Notes from today's visit, for design.

The customer hires out counter attractions to hotels, museums and tea rooms. They want a clockwork automaton: two jointed, dressed dolls, a man and a woman, that dance by turns on top of a box that hides the works. They own every piece and mend it on their own bench. The works must therefore come out whole with a screwdriver, without breaking a glued or varnished joint. They will take 300 a year.

What they need:
- Dolls at least 120 mm tall, so that they read from across a room.
- Base, controls and key within 190 x 115 mm. Arms may swing beyond that. Headroom is 300 mm with the dolls at their highest.
- No more than 650 g, since staff carry it on a tray.
- At least 90 seconds of dancing from one winding. Each doll hops 2 to 5 times a second and rises and falls by 5 mm or more.
- Staff carry 3 mm clock keys, so the winding square is 3 mm. Full winding may ask 0.25 N m at the key.
- A guest starts and stops it with one finger. Stopped, it stays stopped with the spring wound.
- Guests will pick it up by a doll: allow a 20 N upward pull. With the base held, 5 N sideways at a doll's waist must leave no bend.
- Heated rooms, 40 to 65 % humidity, no socket near.

They can pay if our works cost stays under 280 euros.

We are a small toy and clock workshop. A run this short pays for no press dies or moulds, though simple formers are fine. The sewing is done by hand.

# The design

**Ninety seconds from one spring**

I start with the spring, because the key torque is capped. A clock spring of 8 x 0.35 mm, 1 m long, has a rate of 205,000 x 8 x 0.35³ / (12 x 1000) = 5.9 N mm per radian, or 37 N mm a turn. With about 65 N mm on it at rest, five turns bring it to 250 N mm, which is the cap. If each turn gives 90 hops, a winding gives 450. Even at 3.9 hops a second that is 115 s. But friction between the coils comes on top of the 250, so a stop-work on the winding arbor must end the winding at four turns: 65 + 4 x 37 = 213 N mm, and 360 hops still last 92 s.

A crank under the dolls would have to turn at 3.4 x 60 = 204 rpm while the spring turns at 2.3. That is 90 to 1, so two or three pairs of wheels and a governor besides. An escapement reaches it with one pair: a 40-tooth wheel drives a pinion of eight, and the escape wheel has 18 teeth, so 5 x 18 = 90. It also limits its own speed. At 280 euros, the single pair wins.

The pinion is a lantern: a turned brass bobbin with eight bought 1.2 mm dowel pins, held in by a washer. The customer's bench can change a worn pin once the bobbin is pressed off its arbor. Even run down, the spring would lash out as the plates part, so the wire clamp that it came in must be packed with each toy, with a card on its use; the model still sends it back to its maker. Before the pillar nuts come off, the bench winds the spring, slips the clamp over its coils and, holding the key and lifting the click, lets them open into it. The great wheel runs free on the winding arbor. A 20-tooth ratchet and a click join the two.

**Two dolls on one lever**

A dressed doll should weigh about 26 g, or 0.26 N. The escapement rocks a lever, and each end lifts one doll's wire 40 mm from the arbor. At 6° each way the stroke is 2 x 40 x tan 6° = 8.4 mm. Both dolls on the same end would ask 2 x 0.26 x 40 = 21 N mm. A turn before the end I expect only about 10 N mm at the lever, so the dolls go on opposite ends and balance.

The energy is close even so. At that point I estimate 17 N mm at the escape wheel, and one tooth gives 17 x 0.35 rad = 5.9 mJ. Lifting each doll once takes 2 x 0.26 x 8.4 = 4.4 mJ. The rest must cover friction, so late hops will be smaller.

The dolls alone are too light to set a steady pace. A pendulum with a 32 g bob at 70 mm hangs behind the frame, and a crutch on the lever arbor drives it through 26° for the lever's 12°. Felt at the lever, its inertia is 0.032 x 0.07² x 2.2² against 2 x 0.026 x 0.04² for the dolls, about nine times as much. The bob clears the pillar ends by 1.3 mm and the back wall by 3.3 mm.

The anchor is a bent strip of case-hardening steel. Only its pallets are hard, so the soft back can be bent to set their depth. The lever banks on the two lower pillars at 7.5°.

**Hands on the dolls**

The wires are 1.6 mm. A 5 N push at the waist acts up to 88 mm above the lid's guide: 5 x 88 / 0.40 mm³ = 1,100 MPa. Mild steel would stay bent, so they are spring steel. The lever's eye then takes about 8 N sideways, some 70 MPa in the strip.

Two brass collars are soldered on each wire. The lower one rides on the lever. The upper one meets the lid when a doll is pulled, so the pull never reaches the pallets. With the lever banked, 1.4 mm is left under the lid. From lowest to highest the wire can rise 11.9 mm, and its 15 mm tail stays in the eye. At 20 N the solder carries 20 / (π x 1.6 x 4) = 1 MPa.

The dolls push onto their wires by hand, which I expect to take 40 to 80 N. The lever, resting on a pillar 18 mm inside its eye, then sees 80 x 18.3 / 1.2 mm³ = 1,220 MPa. So it is C45, hardened to 45 HRC. That yields at about 1,300 MPa, too close for a guessed push: the push must be measured, and the lever thickened if it nears 80 N.

With the lever level, all soles hang 1.5 mm over the lid. On the down stroke a doll must sink 2.7 mm further than its legs allow. A straight leg would prop it up, so the knees stop 15° short of straight and fold on landing. Limbs, bodies and heads are maple, turned or routed. Both dolls use the same arms, thighs and shins.

**Getting the works out again**

A lift-off lid is the obvious access, but the wires pass through the lid and are guided by it. So the works leave through the bottom. Two brass plates stand 32 mm apart on three pillars. The front plate's feet are screwed to a plywood upright, which two bearers carry on the bottom board. Once the key is pulled off, four screws release the board, and the wires' tails slip out of the lever as it drops. The upright is 104 mm long and passes between cleats 109 mm apart.

The case is 6 mm mahogany with finger joints. Boards of 10 mm round the same inside would add some 100 g and could take the toy past 650 g. The bottom board is 61.4 mm across the grain in a 62 mm opening. From 40 to 65 % humidity it takes up about 4 % more moisture and grows about 0.5 mm, which leaves only 0.1 mm to bring it out.

The stop is a bent wire through the left wall. Its finger presses the man's end of the lever down, 26 mm from the arbor. Against an estimated 23 N mm that is 0.9 N, or 30 N mm at the stop's own pivot, where a wave washer gives the friction.

**Three hundred a year without dies**

Plates, lever and small flat brass pieces are cut by laser. The toothed wheels are milled from sheet with bore and teeth in one set-up. Arbors and pillars are turned, and wires are bent. The pivots run in reamed, oiled holes, and both plates are drilled in one jig so that the holes line up. The clothes are starched cloth, mostly gathered over fluted formers, and the hat is spun over a mandrel. Spring, screws, pins, inserts, nails and braid are bought. There are no cables or hoses, and the spring needs no socket.

The order follows from the access. The movement is built, wound and set in beat on the bench, then screwed to the upright. The case is glued up bare, sanded and varnished. The stop and the two wires go in from below, the wires' tails are put in the lever, and the chassis rises into place. The dolls are pushed on last, then the key.

**Verdicts**

- Doll height: met, about 137 mm (woman) and 145 mm (man) against 120.
- Base: met, about 167 x 100 mm over stop wire and key, within 190 x 115.
- Headroom: met, about 263 mm of 300 with the man pulled up to his stop.
- Mass: met by estimate, 520 to 570 g of 650.
- Running time: to be timed. Four turns give 92 s at the fastest expected pace, only 2 s to spare, and the last turn counts only while the hops still reach 5 mm.
- Tempo and hop: to be tested. I expect 2.5 to 3.9 hops a second and 6 to 10.5 mm.
- Key: the 3 mm square is met, the cap missed. Five turns come right up to 0.25 N m by the sum, before any friction between the coils; a stop at four would leave 37 N mm for that friction, to be tested. The square sees 250 / (0.208 x 27) = 45 MPa.
- One-finger stop: to be tested, since its friction is set on the bench.
- 20 N pull: collars and solder hold by the sum, 1 MPa against 20 or more for soft solder; the doll's grip on its wire is to be tested.
- 5 N push: met by the sum for spring wire, if ordered in grade SM: 1,100 MPa against about 1,300, where it starts to stay bent; to be tested.
- Works out whole: four screws and no glued joint, but not shown at 65 % humidity until the bottom board is narrower.
- Humidity: to be tested. The bottom board has only 0.1 mm to spare by the sum and must be cut narrower, and the lid is glued across the end walls, which don't swell along their length as it does across its own. Its spigot, too, has just 0.3 mm for some 0.5 mm of swelling, so the lid should become veneered plywood.
- Cost: not costed; materials and hours must be added up before release. The single wheel pair, the shared limbs and the absence of dies serve it.

Overwinding strains the spring too: at five turns its strip already carries 250 / 0.163 mm³ = 1,530 MPa. Some weak spots stay open. The toy needs about 80 N mm to start from rest, so a nearly run-down toy may want a nudge; a stop-work that keeps 80 on the spring would cure that, but leave only 22 N mm under the cap. The pallets must stay dry, because oil speeds up the dance. The pendulum has no lock for transport and needs one. Two raised arms can touch between the dolls, whose shoulders need stops that keep the arms lower.

The model that follows has no stop-work yet, and its release waits for one. The winding arbor turns back against the plates as the toy runs, so a finger on it could count the turns on a Maltese cross. Still to be worked out are a wider rear plate to carry the cross, since it reaches only 5.5 mm from the arbor's centre; the cross's place in the 4.6 mm between plate and key, clear of the crutch; and its strength against the key.

design.py (build123d, millimetres) builds the pieces and their assembly, and ends with product, the parts list, where each made piece names the folder of its shop programs. Its other words: bodies: what moves as one, the first standing still; joins: how the copies of a body hold; joints: a tree, each at 0 in the pose drawn; stops: copies that meet at the end of a range; loops: pins that close a linkage; couples: gears, screws, belts and cables; followers: pushed along until they touch; springs: their two ends; order: each copy with the way it comes from, and how far; show: about six seconds of the product at work; along: threaded on before the wire is fixed; slings: cloth or cord fast to two bodies; bends: pressed aside as the other moves; yearly: how many are made in a year; spec: the ratings, loads, sizes and flows of such a product; drives: what moves each axis. Part 1 of 3:

FILE: design.py
"""Clockwork double dancers: two jointed dolls on wires over a finger-jointed box that hides the movement."""

from math import acos, atan2, cos, degrees, exp, hypot, radians, sin, sqrt, tan

from build123d import *


LOW = (Align.CENTER, Align.CENTER, Align.MIN)
HIGH = (Align.CENTER, Align.CENTER, Align.MAX)

# ---------------------------------------------------------------- case
BOX_L, BOX_W, WALL = 145, 74, 6
FINGER, FINGERS, FINGER_PLAY = 3.8, 27, 0.1
BOX_H = FINGER * FINGERS
INSIDE_L, INSIDE_W = BOX_L - 2 * WALL, BOX_W - 2 * WALL
LID_L, LID_W, LID_T, LID_EDGE_R = 154, 83, 7, 5
LID_SPIGOT, LID_PLAY = 1, 0.15  # it enters the walls, and sets the rod holes over the lever
STAGE_Z = BOX_H + LID_T
BRAD_Y = 16
BRADS = [(x * (BOX_L - WALL) / 2, y * BRAD_Y) for x in (-1, 1) for y in (-1, 1)]
PLINTH_OUT, PLINTH_H, NOSE_R = 10, 15, 4.25
LIP_OUT, LIP_Z, OGEE_OUT = 6, 10.5, 2.5
BOTTOM_PLAY = 0.3
CLEAT = 12  # square strips that take the bottom's screws
BOTTOM_SCREW_Y, SCREW_HOLE, SCREW_SINK, SCREW_PILOT = 23, 2.7, 5.2, 1.6  # countersunk wood screws 2.5
CLEAT_X, CLEAT_L = (INSIDE_L - CLEAT) / 2, INSIDE_W - 2 * BOTTOM_PLAY
# The movement is screwed to an upright that two bearers hold on the bottom board, and goes into the case with it
BEARER_X, BEARER_W, BEARER_H, HOUSING_PLAY = (-47, 40), 10, 19, 0.1  # after a knock the bob meets a bearer before its crutch can bend
UPRIGHT_L, UPRIGHT_H, UPRIGHT_T = 104, 94, 6
BOTTOM_SCREWS = [(x, side * BOTTOM_SCREW_Y) for x in (-CLEAT_X, CLEAT_X) for side in (-1, 1)]
BEARER_SCREWS = [(x, side * BOTTOM_SCREW_Y) for x in BEARER_X for side in (-1, 1)]
INSERT_D, INSERT_L, INSERT_PILOT, INSERT_SLOT = 6, 6, 5, (0.8, 1.2)  # slotted insert for wood, M3 x 6
STOP_HOLE_D, STOP_Y, STOP_HOLE_Z = 8, -8.5, 39.2
KEY_HOLE_D = 8  # in the back wall
ROD_X, ROD_HOLE_D, ROD_SINK = 40, 2.5, 4

# ---------------------------------------------------------------- movement
# It is laid out as seen from the key side: x to the man's end, y up from the lever arbor, z toward the back wall
LEVER_Z = 44  # height of the lever arbor over the table
MOVEMENT = Location(Plane(origin=(0, 0, LEVER_Z), x_dir=(-1, 0, 0), z_dir=(0, 1, 0)))
MODULE, WHEEL_TEETH, TRUNDLES = 1, 40, 8
WINDING_AT = (-15.5, 19.5)
ESCAPE_AT = (WINDING_AT[0] + MODULE * (WHEEL_TEETH + TRUNDLES) / 2, WINDING_AT[1])
PILLARS = [(-3.5, 41.5), (-22, -4.4), (22, -4.4)]  # the lever banks on the lower two
HANGER_AT, BRACE_AT = (5, 49), (-5.5, 30)
GUARD_AT, GUARD_D, GUARD_L = (WINDING_AT[0] + 17, WINDING_AT[1]), 2, 10  # a pin that keeps the opening spring off the pinion
GUARD_SEAT, GUARD_PROUD = 1.97, 0.5  # it is driven into a reamed hole until its chamfer is through the plate

LUG_WAYS, LUG_L, LUG_W, LUG_HOLE = [150, 210, 330], 14, 8, 3.6  # the front plate's cranked feet; coarse holes for M3, ISO 273
LUG_FLAT, LUG_RISE, LUG_BEND, LUG_BEND_R = 5, 3.7, 55, 1.2
PLATE_T, PLATE_GAP, END_SHAKE = 1.2, 32, 0.15
UPRIGHT_FACE = UPRIGHT_T - CLEAT_L / 2
FRONT_PLATE = UPRIGHT_FACE + LUG_RISE
REAR_PLATE = FRONT_PLATE + PLATE_T + PLATE_GAP
FRONT_SHOULDER, REAR_SHOULDER = FRONT_PLATE + PLATE_T + END_SHAKE, REAR_PLATE - END_SHAKE
PIVOT_HOLE, WINDING_HOLE, PIVOT_PLAY, PIVOT_L = 2, 4.5, 0.05, 2.2
PILLAR_D, SPIGOT_D, SPIGOT_HOLE, SPIGOT_L, PILLAR_HEAD = 5, 3, 3.1, 6, (4.4, 0.6)
LOCK_D, LOCK_T, LOCK_B = 6.2, 0.8, 1.3  # spring lock washer DIN 127 B M3
# centre and radius of each lobe of a plate, and the radius of the hollow that leads to the next
PLATE_LOBES = [(PILLARS[0], 4.5, 30), (WINDING_AT, 5.5, 16), (PILLARS[1], 4.5, 60), (PILLARS[2], 4.5, 25), (ESCAPE_AT, 3.2, 13)]

SPRING_W, SPRING_T, SPRING_PITCH, SPRING_HALF_TURNS, SPRING_Z = 8, 0.35, 0.76, 34, -14.6  # a small clock spring, 1 m long
CORE_D, COLLAR_D, COLLAR_T, ARBOR_BODY_D = 6, 9, 1.2, 5.8
HOOK_D, HOOK_HOLE, HOOK_L, HOOK_HEAD, HOOK_FLARE, HOOK_OUT = 2, 1.97, 5.5, 3, 0.45, 0.6
SPRING_EYE, SPRING_EYE_OFF = 3.2, 0.35  # the eye slips over the hook's head, and is drawn in under it
SQUARE, SQUARE_FROM, SQUARE_TO = 3, 16, 27  # 3 mm clock-key square
WHEEL_Z, WHEEL_T, WHEEL_BORE, WHEEL_PHASE = -9, 1.5, 7, 4.3
TOOTH_FLANK = [(19.7, 0.74), (20, 0.75), (20.42, 0.66), (21.06, 0.39)]  # epicycloid for the trundles: radius, half thickness
RATCHET_Z = WHEEL_Z + WHEEL_T + 0.1
RATCHET_R, RATCHET_TEETH, RATCHET_ROOT, RATCHET_T, RATCHET_BORE = 10, 20, 7.6, 1.5, 6
TOOTH_LAND, ROOT_R, PRESS = 0.27, 0.8, 0.04
CLICK_AT, CLICK_BOSS_R, CLICK_NOSE_WAY, CLICK_HOLE, CLICK_PLAY = (0, 15), 3, 125, 3, 0.1
RIVET_SHANK, RIVET_HEAD, RIVET_TAIL = 2, (4.5, 0.8), (3, 0.5)
CLICK_WIRE, CLICK_SPRING_R, CLICK_SPRING_TIP, CLICK_SPRING_SPAN, CLICK_LEG_R = 0.8, 13, 116, 175, 1.2

ESCAPE_R, ESCAPE_TEETH, ESCAPE_ROOT, ESCAPE_T, ESCAPE_Z, ESCAPE_PHASE = 15.5, 18, 8, 2, 5, 12.5
ESCAPE_BORE, ESCAPE_COLLAR_D = 3, 4
LANTERN_Z, LANTERN_GAP, LANTERN_CORE, SHROUD_D, SHROUD_T = -14, 6, 5, 11, 2.5
TRUNDLE_D, TRUNDLE_L, TRUNDLE_HOLE, TRUNDLE_SHAKE = 1.2, 10, 1.25, 0.1
CAP_D, CAP_HOLE, CAP_T = 9, 3.2, 0.8  # large washer ISO 7093 M3

TILT, ROCK, BANK = 2, 6, 7.5  # the lever as it stands, with the man's end up; its usual swing each way; and its swing to the pillars
LEVER_ARBOR_D, SEAT_Y, STRIP_W, SEAT_PLAY = 6, 1, 5, 0.1
LEVER_T, EYE_D, STRIP_HOLE = 1.2, 2.4, 2.2
LEVER_ARM = ROD_X + 0.3  # the eyes draw in as the lever tilts
ANCHOR_T, ANCHOR_R, ANCHOR_Z = 1, 2, ESCAPE_Z + ESCAPE_T / 2
# Recoil pallets over four and a half teeth, run dry. The entry pallet lets go at 3.1 degrees and the exit pallet at 4.5; neither can bottom under 9.
ENTRY_TIP, ENTRY_SLOPE, ENTRY_L = (-5.7, 16.2), 20, 4
EXIT_TIP, EXIT_SLOPE = (11.8, 5.4), 57
CRUTCH_D, CRUTCH_Z, CRUTCH_Y, CRUTCH_R, CRUTCH_FOOT = 2, 10, 34, 2.3, 2.5
HANGER_D, HANGER_R, SOLDER_GAP = 1.5, 2, 0.05
PENDULUM_Z, PENDULUM_L, PENDULUM_D = 21.7, 70, 2
STIRRUP_W, STIRRUP_OFF, STIRRUP_T, PRONG, STIRRUP_TOP, STIRRUP_GAP, STIRRUP_DROP = 10.6, 1.5, 4, 2, 2.5, 2.5, 7
BOB_D, BOB_T, BOB_DOME_D, BOB_DOME_H, BOB_SEAT = 28, 4.4, 26, 3.8, 8  # 32 g
WIRE_D = 1.6  # rods and stop
KEY_D, KEY_FROM, KEY_L, KEY_SQUARE_L, KEY_BORE, KEY_PLAY = 6, 18, 32, 9, 4.5, 0.1
BOW_T, BOW_SPAN, BOW_LOOP, BOW_RIM, BOW_BRIDGE = 2, 36, (15, 11), 2.2, 6

STOP_AT = (-59.5, 35.9)  # pivot behind the left wall
STOP_TILT, STOP_RUN, STOP_SET = 4, -22.1, 5.8  # it stands with its finger just on the lever; the hole in the wall ends the throw both ways
STOP_ARM, STOP_SLOPE, STOP_FINGER_L, STOP_HANDLE = 31, 19.5, 11.5, 19.5
STOP_LOOP_R, STOP_BEND_R, STOP_NECK, STOP_EYE_R = 2.4, 1.6, 40, 1.6
WASHER_T = 0.5  # the wave washer is pressed flat to this, and holds the stop by friction
STOP_BLOCK_L, STOP_BLOCK_H, STOP_BLOCK_D, STOP_PILOT_DEPTH, BLOCK_SCREW_Y = INSIDE_L + 2 * STOP_AT[0], 26, 12, 8, -16
STOP_FACE_Y = STOP_Y - WIRE_D / 2 - WASHER_T

ROD_TAIL, ROD_LOWER, ROD_BEND_R = 15, 84, 10
# One collar rides on the lever; the other meets the lid when a doll is pulled, so that no pull reaches the pallets
ROD_COLLAR_D, ROD_COLLAR_H, ROD_COLLAR_FACE, ROD_COLLAR_SPAN = 6, 4, 3.6, 44.5

# ---------------------------------------------------------------- dolls
# A doll's origin lies between its hips; it faces -y. Left and right are the onlooker's.
CHEST_R, CHEST_HALF_T, CHEST_FROM, SHOULDER_R, SHOULDER_TOP = 13.5, 7, 12.5, 8, 34
WAIST_R, WAIST_TO, SEAT_Z = 6, 5.5, -5  # under the clothes
NECK_D, PEG_D, PEG_L = 9, 4, 6
SOCKET_AT, SOCKET_D, SOCKET_DEPTH = (0, 2.5, SEAT_Z), 1.5, 20
SOCKET_GUIDE_D, SOCKET_GUIDE_L = 1.65, 16  # the wire slides in so far and grips only beyond, so that a hand pushes the doll on
SHOULDER_AT, HIP_X = (16.1, 29), 9.3
NAIL_D, NAIL_L, NAIL_HEAD, NAIL_DOME, NAIL_POINT, NAIL_PILOT = 1.2, 12, 2.4, 0.9, 1.9, 1
ARM_HOLE, HIP_HOLE, PIN_D, PIN_HOLE, KNEE_HOLE, JOINT_PLAY = 1.9, 1.5, 1, 0.9, 1.3, 0.3  # the arms dangle; the legs have less play, or it would swallow the hop
ARM_TOP, ARM_EDGE_R, WRIST = (2.3, 2.2), 1.4, (2.5, -36)
ARM_SWELL = (3.9, -17)
HAND_SWELL, HAND_TIP, HAND_T = (3, -42), (1.6, -48.4), 4
THIGH_L, THIGH_R, KNEE_R, THIGH_HEAD_T, THIGH_HEAD_L = 27, 4.5, 4, 5, 7.5
ARM_SWING, HIP_SWING = (-135, 110), (-45, 45)  # an arm swings until it meets the hat or bonnet
KNEE_END, KNEE_TIP, KNEE_GAP, KNEE_SLOT, KNEE_SLOT_UP = 2.5, 4, 0.25, 2.8, 3.8
KNEE_SET, KNEE_BEND, KICK = 15, 70, 9  # a knee stops short of straight, so that the leg folds when its foot lands; with the thigh forward by KICK the ankle is under the hip
SHIN_L, SHIN_R, ANKLE_R, ANKLE_EDGE_R, TONGUE_T, TONGUE_R = 41, 3.5, 2.4, 1.2, 2.3, 3
ANKLE_SLOT, ANKLE_SLOT_L, ANKLE_SLOT_FLOOR, ANKLE_PIN_Z = 2, 5.5, 3, 5  # in her shoes
HEEL_RISE = 2  # her shoe's heel meets the shin, so that the toe lifts off the lid with her
LINK_D, LINK_R, LINK_SHANK, STAPLE_SPAN, STAPLE_UP, STAPLE_IN, STAPLE_R = 0.8, 1.25, 6, 3, 1.7, 3.5, 1.2
STAPLE_Y = -0.7
LINK_SWEEP = 305  # the eye is closed to 0.35, under half of the wire that hangs in it
SHOE_W, SHOE_H, SHOE_HEEL, SHOE_TOE, SHOE_CORNER_R, SHOE_EDGE_R = 6, 6.8, 5.5, 13.5, 2, 0.9
SHOE_SIDE = [(SHOE_HEEL, 0), (0.3, 0), (0.3, 1.8), (-6, 0), (-12, 0), (-SHOE_TOE, 1.2), (-SHOE_TOE, 3), (-4.6, 5.4), (-4, SHOE_H), (4.8, SHOE_H)]
JAW_Y, HEAD_MIDDLE = -4.8, 8
# a plain doll's head, from the chin up: height, half width, front, back, height and half width of lips or nose, depth of the eye hollows
HEAD_ROWS = [(-2, 3, -6.8, 0.5, 0, 2, 0), (-0.5, 4.9, -8, 3.6, 0.2, 2, 0), (1, 6, -8.1, 5.2, 0, 2, 0), (2.8, 6.8, -8.2, 6.3, 0.7, 2.3, 0),
             (4.4, 7.3, -8.3, 7, 0.2, 2, 0), (6, 7.6, -8.2, 7.5, 1.6, 1.4, 0), (7.5, 7.8, -8.1, 7.8, 1.2, 1.1, 0.3), (9, 7.9, -8, 8, 0.4, 1, 0.9),
             (11, 8, -8, 8, 0, 1, 0), (13.5, 8, -8, 8, 0, 1, 0), (16, 7, -7, 7, 0, 1, 0), (18, 5.2, -5.2, 5.2, 0, 1, 0), (19.2, 3, -3, 3, 0, 1, 0)]
EYE_X, EYE_W = 3.2, 1.7

# Each wire is set over above the lid (lean, rake), so that its doll leans and the feet turn it like pawls; skew levels the hips against the lean.
# With the lever level all four soles are 1.5 over the lid: each doll hops clear of it, and comes down on folding knees.
# Each wire runs midway between the legs, and her shoes point ahead or outward, so that they swing past it
MAN = dict(x=-ROD_X, yaw=-25, wire_lean=-4.5, rake=7, reach=70.8, lean=-5, skew=-0.4, neck=43, head=(-13, -17), head_yaw=12,
           arm_splay=12, leg_splay=(2, 3), eye_out=(0.4, 1.7), toes=(40, 58), toes_down=(16, 16), ankle=(-40, 10))
WOMAN = dict(x=ROD_X, yaw=-6, wire_lean=6.5, rake=11.5, reach=67.2, lean=6, skew=0.65, neck=40, head=(-4, 0), head_yaw=-4,
             arm_splay=18, leg_splay=(-1.5, -2.5), eye_out=(0.2, 0.2), toes=(-25, 0), toes_down=(0, 0), ankle=(-18, 10))

# ---------------------------------------------------------------- clothes
CLOTH, BRAID_D, BAND_Z = 0.4, 1.2, 18
# Gathered cloth: rows from the top down (height, half width, half depth, depth of the folds), folds, layers of cloth under its band.
# The hems are trimmed level
TOP_RUFFLE = dict(rows=[(BAND_Z, 0, 0, 0), (16, 14, 8.2, 1), (13, 14.9, 10.4, 2.2), (9, 15.6, 11.8, 2.8), (4, 16.4, 12.6, 3)], folds=14, layer=2)
MIDDLE_RUFFLE = dict(rows=[(BAND_Z, 0, 0, 0), (12, 0, 0, 0), (5, 15, 10, 0.6), (0, 16.5, 12, 2.2), (-6, 18, 14, 3.4)], folds=12, layer=1)
BOTTOM_RUFFLE = dict(rows=[(BAND_Z, 0, 0, 0), (8, 0, 0, 0), (-1, 15.7, 10.2, 0.2), (-7, 17.3, 12.2, 1.2), (-14, 20.6, 13.4, 3.2)], folds=15, layer=0)
UPPER_LEG = dict(rows=[(-8, THIGH_R, THIGH_R, 0), (-9.5, THIGH_R, THIGH_R, 0), (-14, 6.4, 6.4, 0.7), (-18, 6.9, 6.9, 0.9), (-22, 7, 7, 0.9)], folds=7)
MIDDLE_LEG = dict(rows=[(-20, 6.5, 6.5, 0.9), (-22, 6.55, 6.55, 0.9), (-26, 6.6, 6.6, 1.5), (-31, 6.6, 6.6, 1.7), (-36.5, 6.6, 6.6, 1.7)], folds=7)
LOWER_LEG = dict(rows=[(-30, SHIN_R, SHIN_R, 0), (-31.5, SHIN_R, SHIN_R, 0), (-36, 6.1, 6.1, 1.1), (-41, 6.15, 6.15, 1.1), (-45.5, 6.15, 6.15, 1.1)], folds=7)
LEG_DROP = (2, 0)  # how far each trouser leg sits down its thigh
SASH = dict(rows=[(BAND_Z, 0, 0, 0), (16, 0, 0, 0.2), (13, 14.7, 10, 0.6), (9, 15.6, 11.4, 0.9)], folds=9, layer=2)
OVERSKIRT = dict(rows=[(BAND_Z, 0, 0, 0), (14, 0, 0, 0), (8, 15.1, 10.8, 0.4), (0, 19.4, 13.6, 1.2), (-8, 22.8, 15.2, 1.6)], folds=10, layer=1)
UNDERSKIRT = dict(rows=[(BAND_Z, 0, 0, 0), (8, 0, 0, 0), (-4, 19.6, 12.4, 0.3), (-17, 23.2, 15.4, 1.4), (-28.5, 24.2, 17.2, 2.4)], folds=8, layer=0)
SKIRT_SLIT = 1.2
HOOD = dict(rows=[(8.05, 7.8, 8.8, 0.5), (6, 9.3, 10.6, 1), (3, 10.4, 12, 1.4), (-1, 11, 12.6, 1.4), (-5, 11.2, 12.8, 1.4)], folds=13)
FRILL = dict(rows=[(4.2, 8.2, 10.3, 1.1), (3, 9.4, 11.4, 1.4), (1.5, 10.6, 12.3, 1.4), (0, 11.2, 12.8, 1.4)], folds=13)
ROSETTE = dict(rows=[(0, 3.6, 3.6, 0.2), (-2, 4.6, 4.6, 0.9), (-4.5, 5.6, 5.6, 1.6), (-7, 6.2, 6.2, 2)], folds=7)
BONNET_Z, HOOD_NAPE, FRILL_Y = 8.2, 7.5, -4.9
BRACE_FROM, BRACE_TO = 5.6, 10.6
HAT_R, HAT_T, HAT_CROWN, HAT_CORNER, BRIM_R, BRIM_DROOP, HAT_Z = 8.05, 0.6, 9.2, 1.2, 17, 8, 20.6
RIBBON_W, RIBBON_T, RIBBON_GAP = 2.5, 0.5, 4
QUILL = [(2, 4), (-6.5, 5), (-11, 10.5), (-16, 15.5), (-24, 19)]
FEATHER_W, FEATHER_T, BARBS = 2.6, 0.5, 11


# ================================================================ helpers
def polar(r, angle):
    return (r * cos(radians(angle)), r * sin(radians(angle)))


def centre_line(start, heading, toward, moves):
    """The path of a bent wire or strip, from its moves: ("FEED", length), ("TURN", angle), ("BEND", angle, radius)."""
    at, heading, toward, edges = Vector(start), Vector(heading).normalized(), Vector(toward).normalized(), []
    for kind, size, *radius in moves:
        if kind == "FEED":
            edges.append(Edge.make_line(at, at + heading * size))
        elif kind == "TURN":
            toward = toward.rotate(Axis((0, 0, 0), heading), size)
            continue
        else:
            hub, about = at + toward * radius[0], Axis((0, 0, 0), heading.cross(toward))
            edges.append(Edge.make_three_point_arc(at, *(hub - toward.rotate(about, size * f) * radius[0] for f in (0.5, 1))))
            heading, toward = heading.rotate(about, size), toward.rotate(about, size)
        at = edges[-1] @ 1
    return Wire(edges)


def bent_wire(d, start, heading, toward, moves):
    with BuildPart() as wire:
        with BuildSketch(Plane(origin=start, z_dir=heading)):
            Circle(d / 2)
        sweep(path=centre_line(start, heading, toward, moves))
    return wire.part


def bent_strip(t, width, start, heading, toward, moves):
    with BuildPart() as strip:
        with BuildSketch(Plane(origin=start, x_dir=toward, z_dir=heading)):
            Rectangle(t, width)
        sweep(path=centre_line(start, heading, toward, moves))
    return strip.part


def eye_moves(r, sweep_angle):
    """A centred eye at a wire's end, closed in two strokes."""
    return [("BEND", 60, r), ("TURN", 180), *[("BEND", sweep_angle / 2, r)] * 2]


def turned(steps, lead_in=0.2):
    """A stepped arbor along z from (diameter, from, to), chamfered at both ends."""
    with BuildPart() as arbor:
        with BuildSketch(Plane.XZ) as half:
            Polygon((0, steps[0][1]), *[(d / 2, z) for d, *ends in steps for z in ends], (0, steps[-1][2]), align=None)
            if lead_in:
                rows = half.vertices().group_by(Axis.Y)
                chamfer([row.sort_by(Axis.X)[-1] for row in (rows[0], rows[-1])], lead_in)
        revolve(axis=Axis.Z)
    return arbor.part


def revolved(*corners):
    with BuildPart() as part:
        with BuildSketch(Plane.XZ):
            Polygon(*corners, align=None)
        revolve(axis=Axis.Z)
    return part.part


def row_at(rows, at):
    """A row between the given ones, which are sorted by their first size, on curves that never overshoot them."""
    rates = [[(v - u) / (b[0] - a[0]) for u, v in zip(a, b)] for a, b in zip(rows, rows[1:])]
    slopes = [rates[0], *([2 * p * q / (p + q) if p * q > 0 else 0 for p, q in zip(a, b)] for a, b in zip(rates, rates[1:])), rates[-1]]
    k = max([0] + [i for i, row in enumerate(rows[:-1]) if row[0] <= at])
    h = rows[k + 1][0] - rows[k][0]
    t = (at - rows[k][0]) / h
    return [(1 + 2 * t) * (1 - t) ** 2 * a + t * (1 - t) ** 2 * h * p + t * t * (3 - 2 * t) * b + t * t * (t - 1) * h * q
            for a, b, p, q in zip(rows[k], rows[k + 1], slopes[k], slopes[k + 1])]


def bore(at, along, d, depth, point=False):
    """Cuts a hole into the piece that is being built; point: it ends in the drill's cone."""
    mouth = Plane(origin=at, z_dir=along)
    with Locations(mouth):
        Cylinder(d / 2, depth, align=LOW, mode=Mode.SUBTRACT)
    if point:
        with Locations(mouth.offset(depth)):
            Cone(d / 2, 0, 0.3 * d, align=LOW, mode=Mode.SUBTRACT)


# ================================================================ case
def finger_slots(odd):
    """Lower and upper edge of every other finger's room."""
    return [(k * FINGER - FINGER_PLAY / 2, (k + 1) * FINGER + FINGER_PLAY / 2) for k in range(odd, FINGERS, 2)]


def wall(length, odd, holes=()):
    """A wall lying on its outer face: x along it, y up."""
    with BuildPart() as board:
        with BuildSketch():
            Rectangle(length, BOX_H, align=(Align.CENTER, Align.MIN))
            for low, high in finger_slots(odd):
                with Locations(*[(side * (length - WALL) / 2, (low + high) / 2) for side in (-1, 1)]):
                    Rectangle(WALL, high - low, mode=Mode.SUBTRACT)
            for x, y, d in holes:
                with Locations((x, y)):
                    Circle(d / 2, mode=Mode.SUBTRACT)
        extrude(amount=WALL)
    return board.part


LUG_SCREWS = [(x + polar(LUG_L, way)[0], y + polar(LUG_L, way)[1]) for (x, y), way in zip(PILLARS, LUG_WAYS)]
KEY_HOLE = (-WINDING_AT[0], WINDING_AT[1] + LEVER_Z, KEY_HOLE_D)
STOP_HOLE = (STOP_Y, STOP_HOLE_Z, STOP_HOLE_D)


def make_front_wall():
    return wall(BOX_L, 1)


def make_back_wall():
    return wall(BOX_L, 1, holes=[KEY_HOLE])


def make_left_wall():
    return wall(BOX_W, 0, holes=[STOP_HOLE])


def make_right_wall():
    return wall(BOX_W, 0)


def make_lid():
    with BuildPart() as lid:
        Box(LID_L, LID_W, LID_T, align=LOW)
        fillet(lid.edges().group_by(Axis.Z)[-1], LID_EDGE_R)  # thumbnail edge
        Box(INSIDE_L - 2 * LID_PLAY, INSIDE_W - 2 * LID_PLAY, LID_SPIGOT, align=HIGH)
        for face in (Plane.XY.offset(LID_T), Plane((0, 0, -LID_SPIGOT), z_dir=(0, 0, -1), x_dir=(1, 0, 0))):
            with Locations(face), Locations((-ROD_X, 0), (ROD_X, 0)):
                CounterSinkHole(ROD_HOLE_D / 2, ROD_SINK / 2, counter_sink_angle=90)
    return lid.part


def plinth_section():
    """Bull nose, lip and ogee: x out from the wall, y up."""
    nose, middle = PLINTH_OUT - NOSE_R, ((LIP_OUT + OGEE_OUT) / 2, (LIP_Z + PLINTH_H) / 2)
    with BuildSketch() as section:
        with BuildLine():
            Polyline((OGEE_OUT, PLINTH_H), (0, PLINTH_H), (0, 0), (nose, 0))
            ThreePointArc((nose, 0), (PLINTH_OUT, NOSE_R), (LIP_OUT, NOSE_R + sqrt(NOSE_R**2 - (LIP_OUT - nose) ** 2)))
            Line((LIP_OUT, NOSE_R + sqrt(NOSE_R**2 - (LIP_OUT - nose) ** 2)), (LIP_OUT, LIP_Z))
            SagittaArc((LIP_OUT, LIP_Z), middle, 0.35)
            SagittaArc(middle, (OGEE_OUT, PLINTH_H), -0.35)
        make_face()
    return section.sketch


def plinth(length):
    """A mitred length of moulding along x, its back on y = 0."""
    with BuildPart() as strip:
        with BuildSketch(Plane.YZ):
            add(plinth_section())
        extrude(amount=length / 2 + 2 * PLINTH_OUT, both=True)
        for side in (-1, 1):
            split(bisect_by=Plane(origin=(side * length / 2, 0, 0), z_dir=(-side, 1, 0)))
    return strip.part


def make_long_plinth():
    return plinth(BOX_L)


def make_short_plinth():
    return plinth(BOX_W)


def make_bottom():
    """It lies on its upper face."""
    with BuildPart() as board:
        Box(INSIDE_L - 2 * BOTTOM_PLAY, CLEAT_L, WALL, align=HIGH)
        with Locations(*BOTTOM_SCREWS, *BEARER_SCREWS):
            CounterSinkHole(SCREW_HOLE / 2, SCREW_SINK / 2, counter_sink_angle=90)
    return board.part


def batten(width, height):
    """A strip across the case, with pilots for two screws from below."""
    with BuildPart() as strip:
        Box(width, CLEAT_L, height, align=LOW)
        for side in (-1, 1):
            bore((0, side * BOTTOM_SCREW_Y, 0), (0, 0, 1), SCREW_PILOT, CLEAT, point=True)
    return strip.part


def make_cleat():
    return batten(CLEAT, CLEAT)


def make_stop_cleat():
    with BuildPart() as cleat:
        add(make_cleat())
        with Locations(Plane((0, BLOCK_SCREW_Y, 0), z_dir=(0, 0, -1))):
            CounterSinkHole(SCREW_HOLE / 2, SCREW_SINK / 2, counter_sink_angle=90)
    return cleat.part


def make_bearer():
    return batten(BEARER_W, BEARER_H)


def make_upright():
    """In the movement's frame. It is housed over the ends of both bearers."""
    foot = (Align.CENTER, Align.MIN)
    with BuildPart() as board:
        with BuildSketch():
            with Locations((0, WALL - LEVER_Z)):
                Rectangle(UPRIGHT_L, UPRIGHT_H, align=foot)
                with Locations(*[(-x, 0) for x in BEARER_X]):
                    Rectangle(BEARER_W + HOUSING_PLAY, BEARER_H, align=foot, mode=Mode.SUBTRACT)
            with Locations(*LUG_SCREWS):
                Circle(INSERT_PILOT / 2, mode=Mode.SUBTRACT)
        extrude(amount=UPRIGHT_T)
    return board.part


STOP_BLOCK_FOOT = (-CLEAT_X - STOP_AT[0], STOP_AT[1] - WALL - CLEAT, BLOCK_SCREW_Y - STOP_FACE_Y)


def make_stop_block():
    """It stands on the left cleat, flat against the wall; the stop's pivot is its origin, and y points down."""
    with BuildPart() as block:
        with Locations((0, STOP_BLOCK_FOOT[1], 0)):
            Box(STOP_BLOCK_L, STOP_BLOCK_H, STOP_BLOCK_D, align=(Align.CENTER, Align.MAX, Align.MAX))
        bore((0, 0, 0), (0, 0, -1), INSERT_PILOT, STOP_PILOT_DEPTH, point=True)
        bore(STOP_BLOCK_FOOT, (0, -1, 0), SCREW_PILOT, STOP_PILOT_DEPTH + 1, point=True)
    return block.part


# ================================================================ frame
def plate_outline():
    """Three-armed skeleton."""
    hollows = []
    for (a, ra, r), (b, rb, _) in zip(PLATE_LOBES, PLATE_LOBES[1:] + PLATE_LOBES[:1]):
        a, b = Vector(a), Vector(b)
        span = (b - a).length
        hub = a + (b - a).normalized().rotate(Axis.Z, -degrees(acos(((ra + r) ** 2 + span**2 - (rb + r) ** 2) / (2 * (ra + r) * span)))) * (ra + r)
        hollows.append((a + (hub - a) * (ra / (ra + r)), b + (hub - b) * (rb / (rb + r)), r))
    with BuildSketch() as skeleton:
        with BuildLine():
            for (start, end, r), (following, _, _) in zip(hollows, hollows[1:] + hollows[:1]):
                hollow = RadiusArc(start, end, r)
                TangentArc(end, following, tangent=hollow.tangent_at(end) * (1 if (hollow @ 1 - end).length < 1e-6 else -1))
        make_face()
    return skeleton.sketch


# Both plates are drilled and reamed in one jig.
PIVOT_HOLES = [((0, 0), PIVOT_HOLE), (ESCAPE_AT, PIVOT_HOLE), (WINDING_AT, WINDING_HOLE)]
PILLAR_HOLES = [(at, SPIGOT_HOLE) for at in PILLARS]
BRACE_HOLE, GUARD_HOLE = (BRACE_AT, HANGER_D + SOLDER_GAP), (GUARD_AT, GUARD_SEAT)
LUG_MIDDLE_R = LUG_BEND_R + PLATE_T / 2
LUG_SLOPE = (LUG_RISE - 2 * LUG_MIDDLE_R * (1 - cos(radians(LUG_BEND)))) / sin(radians(LUG_BEND))
LUG_SOLE = LUG_L - LUG_FLAT - LUG_SLOPE * cos(radians(LUG_BEND)) - 2 * LUG_MIDDLE_R * sin(radians(LUG_BEND))


def lug_outline(length):
    with BuildSketch() as tongue:
        with Locations((length / 2, 0)):
            SlotCenterToCenter(length, LUG_W)
        with Locations((length, 0)):
            Circle(LUG_HOLE / 2, mode=Mode.SUBTRACT)
    return tongue.sketch


def lug():
    """A cranked foot, from a pillar at the origin to its screw."""
    crank = ("BEND", LUG_BEND, LUG_MIDDLE_R)
    moves = [("FEED", LUG_FLAT), crank, ("FEED", LUG_SLOPE), ("TURN", 180), crank, ("FEED", LUG_SOLE + LUG_W)]
    with BuildPart() as foot:
        add(bent_strip(PLATE_T, 2 * LUG_W, (0, 0, PLATE_T / 2), (1, 0, 0), (0, 0, -1), moves))
        extrude(lug_outline(LUG_L), amount=2 * LUG_RISE, both=True, mode=Mode.INTERSECT)
    return foot.part


def plate(own_hole, lugs=()):
    foot = lug()
    with BuildPart() as skeleton:
        extrude(plate_outline(), amount=PLATE_T, dir=(0, 0, 1))
        for at, way in lugs:
            with Locations(Location(at, way)):
                add(foot)
        for at, d in (*PILLAR_HOLES, *PIVOT_HOLES, own_hole):
            with Locations(at):
                Hole(d / 2)
    return skeleton.part


def make_front_plate():
    return plate(GUARD_HOLE, zip(PILLARS, LUG_WAYS))


def make_rear_plate():
    return plate(BRACE_HOLE)


PILLAR_STEPS = [(SPIGOT_D, -PLATE_T, 0), (PILLAR_D, 0, PLATE_GAP), (SPIGOT_D, PLATE_GAP, PLATE_GAP + SPIGOT_L)]


def make_pillar():
    """Riveted over the plate in front, threaded M3 behind."""
    return turned([(PILLAR_HEAD[0], PILLAR_STEPS[0][1] - PILLAR_HEAD[1], PILLAR_STEPS[0][1]), *PILLAR_STEPS], 0.3)


# ================================================================ spring motor
SPRING_CORE_R = CORE_D / 2 + 0.02 + SPRING_T / 2
SPRING_RADII = [SPRING_CORE_R + k * SPRING_PITCH / 2 for k in range(SPRING_HALF_TURNS)]
SPRING_LOOP_R = PILLAR_D / 2 + 0.02 + SPRING_T / 2
TO_PILLAR = Vector(PILLARS[0]) - Vector(WINDING_AT)
SPRING_OUTER_R = SPRING_RADII[-1] + SPRING_PITCH / 2
SPRING_WAY = degrees(atan2(TO_PILLAR.Y, TO_PILLAR.X) + acos((SPRING_OUTER_R - SPRING_LOOP_R) / TO_PILLAR.length))
WINDING_STEPS = [(WINDING_HOLE - PIVOT_PLAY, FRONT_SHOULDER - PIVOT_L, FRONT_SHOULDER), (CORE_D, FRONT_SHOULDER, WHEEL_Z - 0.05 - COLLAR_T),
                 (COLLAR_D, WHEEL_Z - 0.05 - COLLAR_T, WHEEL_Z - 0.05), (WHEEL_BORE - PIVOT_PLAY, WHEEL_Z - 0.05, RATCHET_Z),
                 (RATCHET_BORE + PRESS, RATCHET_Z, RATCHET_Z + 2 * RATCHET_T), (ARBOR_BODY_D, RATCHET_Z + 2 * RATCHET_T, REAR_SHOULDER),
                 (WINDING_HOLE - PIVOT_PLAY, REAR_SHOULDER, SQUARE_TO)]


def make_mainspring():
    """Open clock spring, part wound: its eye on the arbor's hook, its loop round the top pillar."""
    tail = sqrt(TO_PILLAR.length**2 - (SPRING_OUTER_R - SPRING_LOOP_R) ** 2)
    moves = [*[("BEND", 180, r) for r in SPRING_RADII], ("FEED", tail), ("BEND", 310, SPRING_LOOP_R)]
    with BuildPart() as spring:
        add(bent_strip(SPRING_T, SPRING_W, (SPRING_CORE_R, 0, 0), (0, -1, 0), (-1, 0, 0), moves))
        bore((-SPRING_EYE_OFF, 0, 0), (0, -1, 0), SPRING_EYE, SPRING_CORE_R + SPRING_T / 2 + 0.01)
    return spring.part


def make_spring_hook():
    """A stud with a dovetailed head, which draws the spring's eye down onto the arbor."""
    r = HOOK_D / 2
    return revolved((0, -HOOK_L), (r - 0.2, -HOOK_L), (r, 0.2 - HOOK_L), (r, 0), (HOOK_HEAD / 2, HOOK_FLARE), (r, HOOK_OUT), (0, HOOK_OUT))


def make_winding_arbor():
    """The ratchet's seat is knurled."""
    with BuildPart() as arbor:
        add(turned(WINDING_STEPS, 0.3))
        with BuildSketch(Plane.XY.offset(SQUARE_FROM)):
            Circle(WINDING_HOLE)
            Rectangle(SQUARE, SQUARE, mode=Mode.SUBTRACT)
        extrude(amount=SQUARE_TO - SQUARE_FROM, mode=Mode.SUBTRACT)
        bore((0, -CORE_D, SPRING_Z), (0, 1, 0), HOOK_HOLE, 2 * CORE_D)
    return arbor.part


CLICK_SPRING_FOOT = Vector(polar(CLICK_SPRING_R, CLICK_SPRING_TIP + CLICK_SPRING_SPAN)) + Vector(polar(CLICK_LEG_R + 1, CLICK_SPRING_TIP + CLICK_SPRING_SPAN + 90))


def make_great_wheel():
    step = 360 / WHEEL_TEETH
    with BuildPart() as wheel:
        with BuildSketch():
            with BuildLine():
                for k in range(WHEEL_TEETH):
                    rising = [Vector(r, -half).rotate(Axis.Z, k * step) for r, half in TOOTH_FLANK]
                    falling = [Vector(r, half).rotate(Axis.Z, k * step) for r, half in TOOTH_FLANK[::-1]]
                    Line(*rising[:2])
                    ThreePointArc(*rising[1:])
                    Line(rising[-1], falling[0])
                    ThreePointArc(*falling[:3])
                    Line(*falling[2:])
                    TangentArc(falling[-1], rising[0].rotate(Axis.Z, step), tangent=falling[-1] - falling[-2])
            make_face()
        extrude(amount=WHEEL_T, dir=(0, 0, 1))
        for at, d in (((0, 0), WHEEL_BORE), (CLICK_AT, RIVET_SHANK + 0.05), (CLICK_SPRING_FOOT, CLICK_WIRE + SOLDER_GAP)):
            with Locations(at):
                Hole(d / 2)
    return wheel.part


def saw_wheel(r, teeth, root, t, hole, hand):
    """Slanted teeth with radial fronts, which face anticlockwise (hand 1) or clockwise (hand -1)."""
    step, land = 360 / teeth, degrees(TOOTH_LAND / r)
    corners = [polar(radius, hand * (k * step + lead)) for k in range(teeth) for radius, lead in ((r, -land), (r, 0), (root, 0))]
    with BuildPart() as wheel:
        with BuildSketch() as outline:
            Polygon(*corners[::hand], align=None)
            fillet([v for v in outline.vertices() if hypot(v.X, v.Y) < root + 0.1], ROOT_R)
            Circle(hole / 2, mode=Mode.SUBTRACT)
        extrude(amount=t)
    return wheel.part


def make_ratchet():
    return saw_wheel(RATCHET_R, RATCHET_TEETH, RATCHET_ROOT, RATCHET_T, RATCHET_BORE, -1)


def make_click():
    """Drawn about the wheel's centre: a nose in the ratchet, and a back for the spring."""
    back = CLICK_SPRING_R - CLICK_WIRE / 2
    nose, heel = polar(9.15, CLICK_NOSE_WAY - 0.3), polar(back, CLICK_NOSE_WAY - 0.3)
    under, over = (Vector(CLICK_AT) + Vector(polar(CLICK_BOSS_R, way)) for way in (290, 170))
    with BuildPart() as click:
        with BuildSketch() as outline:
            with BuildLine():
                Polyline(heel, nose, polar(10.5, 109), under)
                ThreePointArc(under, Vector(CLICK_AT) + Vector(0, CLICK_BOSS_R), over)
                Line(over, polar(back, 106))
                RadiusArc(polar(back, 106), heel, -back)
            make_face()
            fillet(outline.vertices().sort_by_distance((*polar(back, 106), 0))[0], ROOT_R)
            with Locations(CLICK_AT):
                Circle(CLICK_HOLE / 2, mode=Mode.SUBTRACT)
        extrude(amount=RATCHET_T, dir=(0, 0, 1))
    return click.part


RIVET_STEPS = [(RIVET_SHANK, -WHEEL_T, 0), (CLICK_HOLE - CLICK_PLAY, 0, RATCHET_T + 0.2), (RIVET_HEAD[0], RATCHET_T + 0.2, RATCHET_T + 0.2 + RIVET_HEAD[1])]


def make_click_rivet():
    return turned([(RIVET_TAIL[0], -WHEEL_T - RIVET_TAIL[1], -WHEEL_T), *RIVET_STEPS])


CLICK_SPRING = dict(d=CLICK_WIRE, start=(CLICK_SPRING_FOOT.X, CLICK_SPRING_FOOT.Y, 0), heading=(0, 0, 1), toward=(*polar(1, CLICK_SPRING_TIP + CLICK_SPRING_SPAN - 90), 0),
                    moves=[("FEED", WHEEL_T - 0.3), ("BEND", 90, CLICK_LEG_R), ("FEED", 1), ("TURN", -90), ("BEND", CLICK_SPRING_SPAN, CLICK_SPRING_R)])


def make_click_spring():
    return bent_wire(**CLICK_SPRING)


def make_key_pipe():
    with BuildPart() as pipe:
        add(turned([(KEY_D, 0, KEY_L)], 0.3))
        Box(SQUARE + KEY_PLAY, SQUARE + KEY_PLAY, KEY_L, align=LOW, mode=Mode.SUBTRACT)
        bore((0, 0, KEY_SQUARE_L), (0, 0, 1), KEY_BORE, KEY_L)
        with Locations((0, 0, KEY_L)):
            Box(2 * KEY_D, BOW_T + 2 * SOLDER_GAP, BOW_BRIDGE, align=HIGH, mode=Mode.SUBTRACT)
    return pipe.part


def make_key_bow():
    """Two open loops on a bridge that is soldered into the pipe's slot."""
    long, high = BOW_LOOP
    loops = [(side * (BOW_SPAN - long + 1) / 2, 0) for side in (-1, 1)]
    with BuildPart() as bow:
        with BuildSketch():
            Rectangle(2 * KEY_D, BOW_BRIDGE)
            with Locations(*loops):
                SlotOverall(long - 1, high)
                SlotOverall(long - 1 - 2 * BOW_RIM, high - 2 * BOW_RIM, mode=Mode.SUBTRACT)
        extrude(amount=BOW_T)
    return bow.part


# ================================================================ escapement
LANTERN_REAR = LANTERN_Z + LANTERN_GAP + 2 * SHROUD_T
ESCAPE_STEPS = [(PIVOT_HOLE - PIVOT_PLAY, FRONT_SHOULDER - PIVOT_L, FRONT_SHOULDER), (ESCAPE_BORE - 0.2, FRONT_SHOULDER, LANTERN_Z - 0.5),
                (ESCAPE_BORE + PRESS, LANTERN_Z - 0.5, LANTERN_REAR + CAP_T), (ESCAPE_COLLAR_D, LANTERN_REAR + CAP_T, ESCAPE_Z),
                (ESCAPE_BORE + PRESS, ESCAPE_Z, ESCAPE_Z + 1.5 * ESCAPE_T), (ESCAPE_BORE - 0.2, ESCAPE_Z + 1.5 * ESCAPE_T, REAR_SHOULDER),
                (PIVOT_HOLE - PIVOT_PLAY, REAR_SHOULDER, REAR_SHOULDER + PIVOT_L)]
TRUNDLE_PLACES = [polar(MODULE * TRUNDLES / 2, k * 360 / TRUNDLES) for k in range(TRUNDLES)]
LANTERN_STEPS = [(SHROUD_D, -LANTERN_GAP - 2 * SHROUD_T, -LANTERN_GAP - SHROUD_T), (LANTERN_CORE, -LANTERN_GAP - SHROUD_T, -SHROUD_T), (SHROUD_D, -SHROUD_T, 0)]


def make_escape_arbor():
    """The seats of the lantern and of the wheel are knurled."""
    return turned(ESCAPE_STEPS)


def make_lantern():
    """A bobbin, drilled through one shroud into the other. The trundles drop in, and a washer against the arbor's collar keeps them there."""
    with BuildPart() as bobbin:
        add(turned(LANTERN_STEPS))
        Hole(ESCAPE_BORE / 2)
        for at in TRUNDLE_PLACES:
            bore(at, (0, 0, -1), TRUNDLE_HOLE, TRUNDLE_L + TRUNDLE_SHAKE, point=True)
    return bobbin.part


def make_escape_wheel():
    return saw_wheel(ESCAPE_R, ESCAPE_TEETH, ESCAPE_ROOT, ESCAPE_T, ESCAPE_BORE, 1)


LEVER_STEPS = [(PIVOT_HOLE - PIVOT_PLAY, FRONT_SHOULDER - PIVOT_L, FRONT_SHOULDER), (LEVER_ARBOR_D, FRONT_SHOULDER, REAR_SHOULDER),
               (PIVOT_HOLE - PIVOT_PLAY, REAR_SHOULDER, REAR_SHOULDER + PIVOT_L)]


def make_lever_arbor():
    """Lever and anchor lie in cross seats, each under an M2 screw."""
    with BuildPart() as arbor:
        add(turned(LEVER_STEPS))
        for z in (0, ANCHOR_Z):
            with Locations((0, SEAT_Y, z)):
                Box(2 * LEVER_ARBOR_D, LEVER_ARBOR_D, STRIP_W + SEAT_PLAY, align=(Align.CENTER, Align.MIN, Align.CENTER), mode=Mode.SUBTRACT)
        for z, d in ((0, 2), (ANCHOR_Z, 2), (CRUTCH_Z, CRUTCH_D + SOLDER_GAP)):
            bore((0, -LEVER_ARBOR_D, z), (0, 1, 0), d, 2 * LEVER_ARBOR_D)
    return arbor.part


def make_lever():
    with BuildPart() as lever:
        with BuildSketch():
            SlotCenterToCenter(2 * LEVER_ARM, STRIP_W)
            Circle(STRIP_HOLE / 2, mode=Mode.SUBTRACT)
            with Locations((-LEVER_ARM, 0), (LEVER_ARM, 0)):
                Circle(EYE_D / 2, mode=Mode.SUBTRACT)
        extrude(amount=LEVER_T)
    return lever.part


def anchor_run():
    """The strip's middle, from the entry pallet round the hook and along the seat to the exit pallet."""
    entry = Vector(ENTRY_TIP) + Vector(polar(ANCHOR_T / 2, 270 - ENTRY_SLOPE))
    leave = Vector(EXIT_TIP) + Vector(polar(ANCHOR_T / 2, EXIT_SLOPE - 90))
    hook = entry + Vector(polar(ENTRY_L, 180 - ENTRY_SLOPE)) + Vector(polar(ANCHOR_R, 270 - ENTRY_SLOPE))
    knee_y = SEAT_Y + ANCHOR_T / 2 + ANCHOR_R
    pallet = (leave.Y - knee_y + ANCHOR_R * cos(radians(EXIT_SLOPE))) / sin(radians(EXIT_SLOPE))
    knee_x = leave.X - pallet * cos(radians(EXIT_SLOPE)) - ANCHOR_R * sin(radians(EXIT_SLOPE))
    moves = [("FEED", ENTRY_L), ("BEND", 90 + ENTRY_SLOPE, ANCHOR_R), ("FEED", hook.Y - knee_y), ("BEND", 90, ANCHOR_R),
             ("FEED", knee_x - hook.X), ("BEND", EXIT_SLOPE, ANCHOR_R), ("FEED", pallet)]
    return entry, hook.X, moves


def make_anchor():
    """Only the pallets are hard; the soft back is bent to set their depth and drop."""
    entry, _, moves = anchor_run()
    with BuildPart() as anchor:
        add(bent_strip(ANCHOR_T, STRIP_W, entry, (*polar(1, 180 - ENTRY_SLOPE), 0), (*polar(1, 270 - ENTRY_SLOPE), 0), moves))
        bore((0, 0, 0), (0, 1, 0), STRIP_HOLE, 2 * SEAT_Y + ANCHOR_T)
    return anchor.part


CRUTCH = dict(d=CRUTCH_D, start=(0, -CRUTCH_FOOT, 0), heading=(0, 1, 0), toward=(1, 0, 0),
              moves=[("FEED", CRUTCH_FOOT + CRUTCH_Y - CRUTCH_R), ("BEND", 90, CRUTCH_R), ("FEED", HANGER_AT[0] - CRUTCH_R), ("TURN", -90), ("BEND", 90, CRUTCH_R),
                     ("FEED", PENDULUM_Z - CRUTCH_Z), ("BEND", 180, CRUTCH_R), ("FEED", 4)])


def make_crutch():
    """Rises from the lever arbor, and ends in a loop round the pendulum rod; it is bent to even the beat."""
    return bent_wire(**CRUTCH)


HANGER_REACH = Vector(HANGER_AT) - Vector(PILLARS[0])
HANGER_SPAN = Vector(HANGER_AT) - Vector(BRACE_AT)
HANGER_OUT = PENDULUM_Z + STIRRUP_W / 2 - STIRRUP_OFF + 0.3 - REAR_PLATE
HANGER = dict(d=HANGER_D, start=(0, 0, 0), heading=(0, 0, 1), toward=(1, 0, 0),
              moves=[("FEED", HANGER_OUT), ("BEND", 90, HANGER_R), ("FEED", HANGER_SPAN.length - 2 * HANGER_R), ("BEND", 90, HANGER_R), ("FEED", HANGER_OUT - PLATE_T)])


def make_hanger_arm():
    with BuildPart() as arm:
        with BuildSketch():
            with BuildLine():
                slope = degrees(acos((3.6 - 2.2) / HANGER_REACH.length))
                root, tip = [polar(3.6, side * slope) for side in (1, -1)], [Vector(HANGER_REACH.length, 0) + Vector(polar(2.2, side * slope)) for side in (1, -1)]
                ThreePointArc(root[0], (-3.6, 0), root[1])
                Line(root[1], tip[1])
                ThreePointArc(tip[1], (HANGER_REACH.length + 2.2, 0), tip[0])
                Line(tip[0], root[0])
            make_face()
            Circle(SPIGOT_HOLE / 2, mode=Mode.SUBTRACT)
            with Locations((HANGER_REACH.length, 0)):
                Circle((HANGER_D + SOLDER_GAP) / 2, mode=Mode.SUBTRACT)
        extrude(amount=PLATE_T, dir=(0, 0, 1))
    return arm.part


def make_hanger_wire():
    """One leg is the pendulum's stud, the other braces it to the plate."""
    return bent_wire(**HANGER)


def stirrup_outline():
    """A fork with its middle off the rod, which keeps the bob clear of the pillars' nuts."""
    with BuildSketch() as fork:
        with Locations((STIRRUP_OFF, STIRRUP_TOP)):
            Rectangle(STIRRUP_W, STIRRUP_TOP + STIRRUP_DROP, align=(Align.CENTER, Align.MAX))
        chamfer(fork.vertices().group_by(Axis.Y)[0], 1.5)
        with Locations((STIRRUP_OFF, STIRRUP_TOP)):
            RectangleRounded(STIRRUP_W - 2 * PRONG, 2 * (STIRRUP_TOP + STIRRUP_GAP), 1, mode=Mode.SUBTRACT)
    return fork.sketch


def make_stirrup():
    with BuildPart() as stirrup:
        extrude(stirrup_outline(), amount=STIRRUP_T / 2, both=True)
        bore((-STIRRUP_W, 0, 0), (1, 0, 0), HANGER_D + 0.1, 2 * STIRRUP_W)
        bore((0, 0, 0), (0, -1, 0), PENDULUM_D + SOLDER_GAP, STIRRUP_DROP)
    return stirrup.part


PENDULUM_ROD = dict(d=PENDULUM_D, start=(0, -STIRRUP_GAP, 0), heading=(0, -1, 0), toward=(1, 0, 0), moves=[("FEED", PENDULUM_L - BOB_D / 2 + BOB_SEAT - STIRRUP_GAP)])


def make_pendulum_rod():
    """Plain spring wire, soldered at both ends: it springs back from as far as the bob can go to front or back."""
    return bent_wire(**PENDULUM_ROD)


def bob_outline():
    with BuildSketch(Plane.XZ) as half:
        with BuildLine():
            Polyline((0, BOB_T / 2 + BOB_DOME_H), (0, -BOB_T / 2), (BOB_D / 2, -BOB_T / 2), (BOB_D / 2, BOB_T / 2), (BOB_DOME_D / 2, BOB_T / 2))
            TangentArc((0, BOB_T / 2 + BOB_DOME_H), (BOB_DOME_D / 2, BOB_T / 2), tangent=(1, 0))
        make_face()
        chamfer(half.vertices().group_by(Axis.X)[-1], 0.3)
    return half.sketch


def make_bob():
    with BuildPart() as bob:
        revolve(bob_outline(), Axis.Z)
        bore((0, BOB_D / 2, 0), (0, -1, 0), PENDULUM_D + SOLDER_GAP, BOB_SEAT, point=True)
    return bob.part


STOP_NECK_AT = Vector(polar(STOP_LOOP_R + STOP_BEND_R, STOP_NECK))
STOP_FINGER = STOP_NECK_AT + Vector(STOP_ARM, STOP_BEND_R).rotate(Axis.Z, STOP_SLOPE)
STOP_WIRE = dict(d=WIRE_D, start=(STOP_FINGER.X, STOP_FINGER_L, STOP_FINGER.Y), heading=(0, -1, 0), toward=(-cos(radians(STOP_SLOPE)), 0, -sin(radians(STOP_SLOPE))),
                 moves=[("FEED", STOP_FINGER_L - STOP_BEND_R), ("BEND", 90, STOP_BEND_R), ("FEED", STOP_ARM - STOP_BEND_R), ("TURN", 90),
                        ("BEND", 90 + STOP_NECK - STOP_SLOPE, STOP_BEND_R), ("TURN", 180), *[("BEND", 90 + STOP_NECK, STOP_LOOP_R)] * 2, ("TURN", 180), ("BEND", 90 + STOP_NECK, STOP_BEND_R),
                        ("FEED", STOP_HANDLE - STOP_NECK_AT.X), ("TURN", 90), *eye_moves(STOP_EYE_R, 250)])

def make_stop_wire():
    """A finger over the lever, a loop round the friction screw, and an eye outside the box: raised, it holds the man's end down."""
    return bent_wire(**STOP_WIRE)


# ================================================================ rods
def collar_z(doll, rock=TILT):
    """Where the rod's lower collar rests on its lever eye."""
    slope = tan(radians(rock))
    return LEVER_Z - doll["x"] * slope + (SEAT_Y + LEVER_T) / cos(radians(rock)) + ROD_COLLAR_FACE / 2 * abs(slope) + 0.01


def rod_collar_blank():
    r, cone = ROD_COLLAR_D / 2, (ROD_COLLAR_D - ROD_COLLAR_FACE) / 2
    return revolved((0, 0), (r - cone, 0), (r, cone), (r, ROD_COLLAR_H - 0.2), (r - 0.2, ROD_COLLAR_H), (0, ROD_COLLAR_H))


def make_rod_collar():
    """Coned below, so that it rolls on the lever's eye."""
    with BuildPart() as collar:
        add(rod_collar_blank())
        Hole((WIRE_D + SOLDER_GAP) / 2)
    return collar.part


def wire_way(doll):
    return Vector(tan(radians(doll["wire_lean"])), -tan(radians(doll["rake"])), 1).normalized().rotate(Axis.Z, doll["yaw"])


def rod_run(doll):
    angle = degrees(acos(wire_way(doll).Z))
    corner = ROD_BEND_R * tan(radians(angle / 2))
    moves = [("FEED", ROD_LOWER - corner), ("BEND", angle, ROD_BEND_R), ("FEED", doll["reach"] + SOCKET_DEPTH - corner)]
    return dict(d=WIRE_D, start=(0, 0, 0), heading=(0, 0, 1), toward=(1, 0, 0), moves=moves)


def make_man_rod():
    return bent_wire(**rod_run(MAN))


def make_woman_rod():
    return bent_wire(**rod_run(WOMAN))


# ================================================================ dolls
def socket_way(doll):
    return wire_way(doll).rotate(Axis.Z, -doll["yaw"]).rotate(Axis.Y, -doll["lean"])


def shoulder(doll, side):
    return Pos(side * SHOULDER_AT[0], 0, SHOULDER_AT[1]) * Rot(0, -side * doll["arm_splay"], 0)


def hip(doll, side):
    return Pos(side * HIP_X, 0, side * doll["skew"]) * Rot(0, -side * doll["leg_splay"][side > 0], 0) * Rot(-KICK, 0, 0)


def nail(joint, side, half):
    """A nail through a limb, its head just clear of it."""
    return joint * Pos(side * (half + JOINT_PLAY), 0, 0) * Rot(0, side * 90, 0)


def doll_nails(doll):
    return [nail(shoulder(doll, side), side, ARM_TOP[0] + 0.3) for side in (-1, 1)] + [nail(hip(doll, side), side, THIGH_HEAD_T / 2) for side in (-1, 1)]


def trunk_outline(neck, grow=0):
    """Half of the turned trunk: waist, chest, shoulders, neck and peg."""
    with BuildSketch(Plane.XZ) as half:
        Polygon((0, SEAT_Z), (WAIST_R, SEAT_Z), (WAIST_R, WAIST_TO), (CHEST_R + grow, CHEST_FROM), (CHEST_R + grow, SHOULDER_TOP + grow), (NECK_D / 2, SHOULDER_TOP + grow),
                (NECK_D / 2, neck), (PEG_D / 2 - 0.03, neck), (PEG_D / 2 - 0.03, neck + PEG_L), (0, neck + PEG_L), align=None)
        fillet(half.vertices().group_by(Axis.X)[-1].sort_by(Axis.Y)[-1], SHOULDER_R + grow)
    return half.sketch


def trunk(neck, grow=0):
    with BuildPart() as body:
        revolve(trunk_outline(neck, grow), Axis.Z)
        Box(4 * CHEST_R, 2 * (CHEST_HALF_T + grow), 4 * neck, mode=Mode.INTERSECT)  # chest and back are planed flat
    return body.part


def torso(doll):
    with BuildPart() as body:
        add(trunk(doll["neck"]))
        way = socket_way(doll)
        for d, depth in ((SOCKET_GUIDE_D, SOCKET_GUIDE_L), (SOCKET_D, SOCKET_DEPTH)):
            bore(Vector(SOCKET_AT) - way, way, d, depth + 1)
        for place in doll_nails(doll):
            bore(place.position, -Plane(place).z_dir, NAIL_PILOT, NAIL_L - NAIL_POINT)
    return body.part


def make_man_torso():
    return torso(MAN)


def make_woman_torso():
    return torso(WOMAN)


def closed_curve(points):
    return Wire([Edge.make_spline([Vector(p) for p in points], periodic=True, parameters=list(range(len(points) + 1)))])


def head_tilt(doll):
    return Pos(0, 0, HEAD_MIDDLE) * Rot(0, doll["head"][1], 0) * Pos(0, 0, -HEAD_MIDDLE) * Rot(doll["head"][0], 0, 0)


def head(doll):
    """Carved head, tilted on the neck's peg."""
    sections = []
    for k in range(25):
        share = (k / 24 + (1 - cos(radians(7.5 * k))) / 2) / 2  # closer together at chin and crown
        z, wide, front, back, ridge, ridge_w, hollow = row_at(HEAD_ROWS, HEAD_ROWS[0][0] + (HEAD_ROWS[-1][0] - HEAD_ROWS[0][0]) * share)
        points = []
        for i in range(60):
            x, y = wide * sin(radians(6 * i)), (front + back) / 2 + (back - front) / 2 * cos(radians(6 * i))
            if 15 < i < 45:
                y += hollow * exp(-(((abs(x) - EYE_X) / EYE_W) ** 2)) - ridge * exp(-((x / ridge_w) ** 2))
            points.append((x, y, z))
        sections.append(head_tilt(doll) * Face(closed_curve(points)))
    with BuildPart() as carved:
        loft(sections)
        with Locations((0, JAW_Y, 0)):
            Box(30, 30, 10, align=(Align.CENTER, Align.MIN, Align.MAX), mode=Mode.SUBTRACT)  # seat for the neck, behind the chin
        bore((0, 0, 0), (0, 0, 1), PEG_D, PEG_L + 0.3, point=True)
    return carved.part


def make_man_head():
    return head(MAN)


def make_woman_head():
    return head(WOMAN)


def arm_outline():
    with BuildSketch(Plane.XZ) as half:
        with BuildLine():
            Polyline((0, HAND_TIP[1] - 1), (0, ARM_TOP[1]), ARM_TOP)
            ThreePointArc(ARM_TOP, ARM_SWELL, WRIST)
            ThreePointArc(WRIST, HAND_SWELL, HAND_TIP)
            TangentArc((0, HAND_TIP[1] - 1), HAND_TIP, tangent=(1, 0))
        make_face()
        fillet(half.vertices().group_by(Axis.Y)[-1].sort_by(Axis.X)[-1], ARM_EDGE_R)
    return half.sketch


def flats(half_t, low, high):
    """Cuts two flats, square to x, on the piece that is being built."""
    with Locations(*[(side * (half_t + 5), 0, (low + high) / 2) for side in (-1, 1)]):
        Box(10, 20, high - low, mode=Mode.SUBTRACT)


def make_arm():
    """A turned spindle with a flattened hand; it hangs on its nail at the origin."""
    with BuildPart() as arm:
        revolve(arm_outline(), Axis.Z)
        flats(HAND_T / 2, HAND_TIP[1] - 2, WRIST[1] - 1)
        bore((-5, 0, 0), (1, 0, 0), ARM_HOLE, 10)
    return arm.part


def thigh_outline():
    with BuildSketch(Plane.XZ) as half:
        with BuildLine():
            Polyline((0, THIGH_R), (0, -THIGH_L - KNEE_TIP), (KNEE_R, -THIGH_L - KNEE_TIP), (KNEE_R, 5 - THIGH_L), (THIGH_R, -THIGH_HEAD_L - 4), (THIGH_R, 0))
            RadiusArc((THIGH_R, 0), (0, THIGH_R), -THIGH_R)
        make_face()
    return half.sketch


SHIN_SHOULDER = KNEE_END + KNEE_GAP
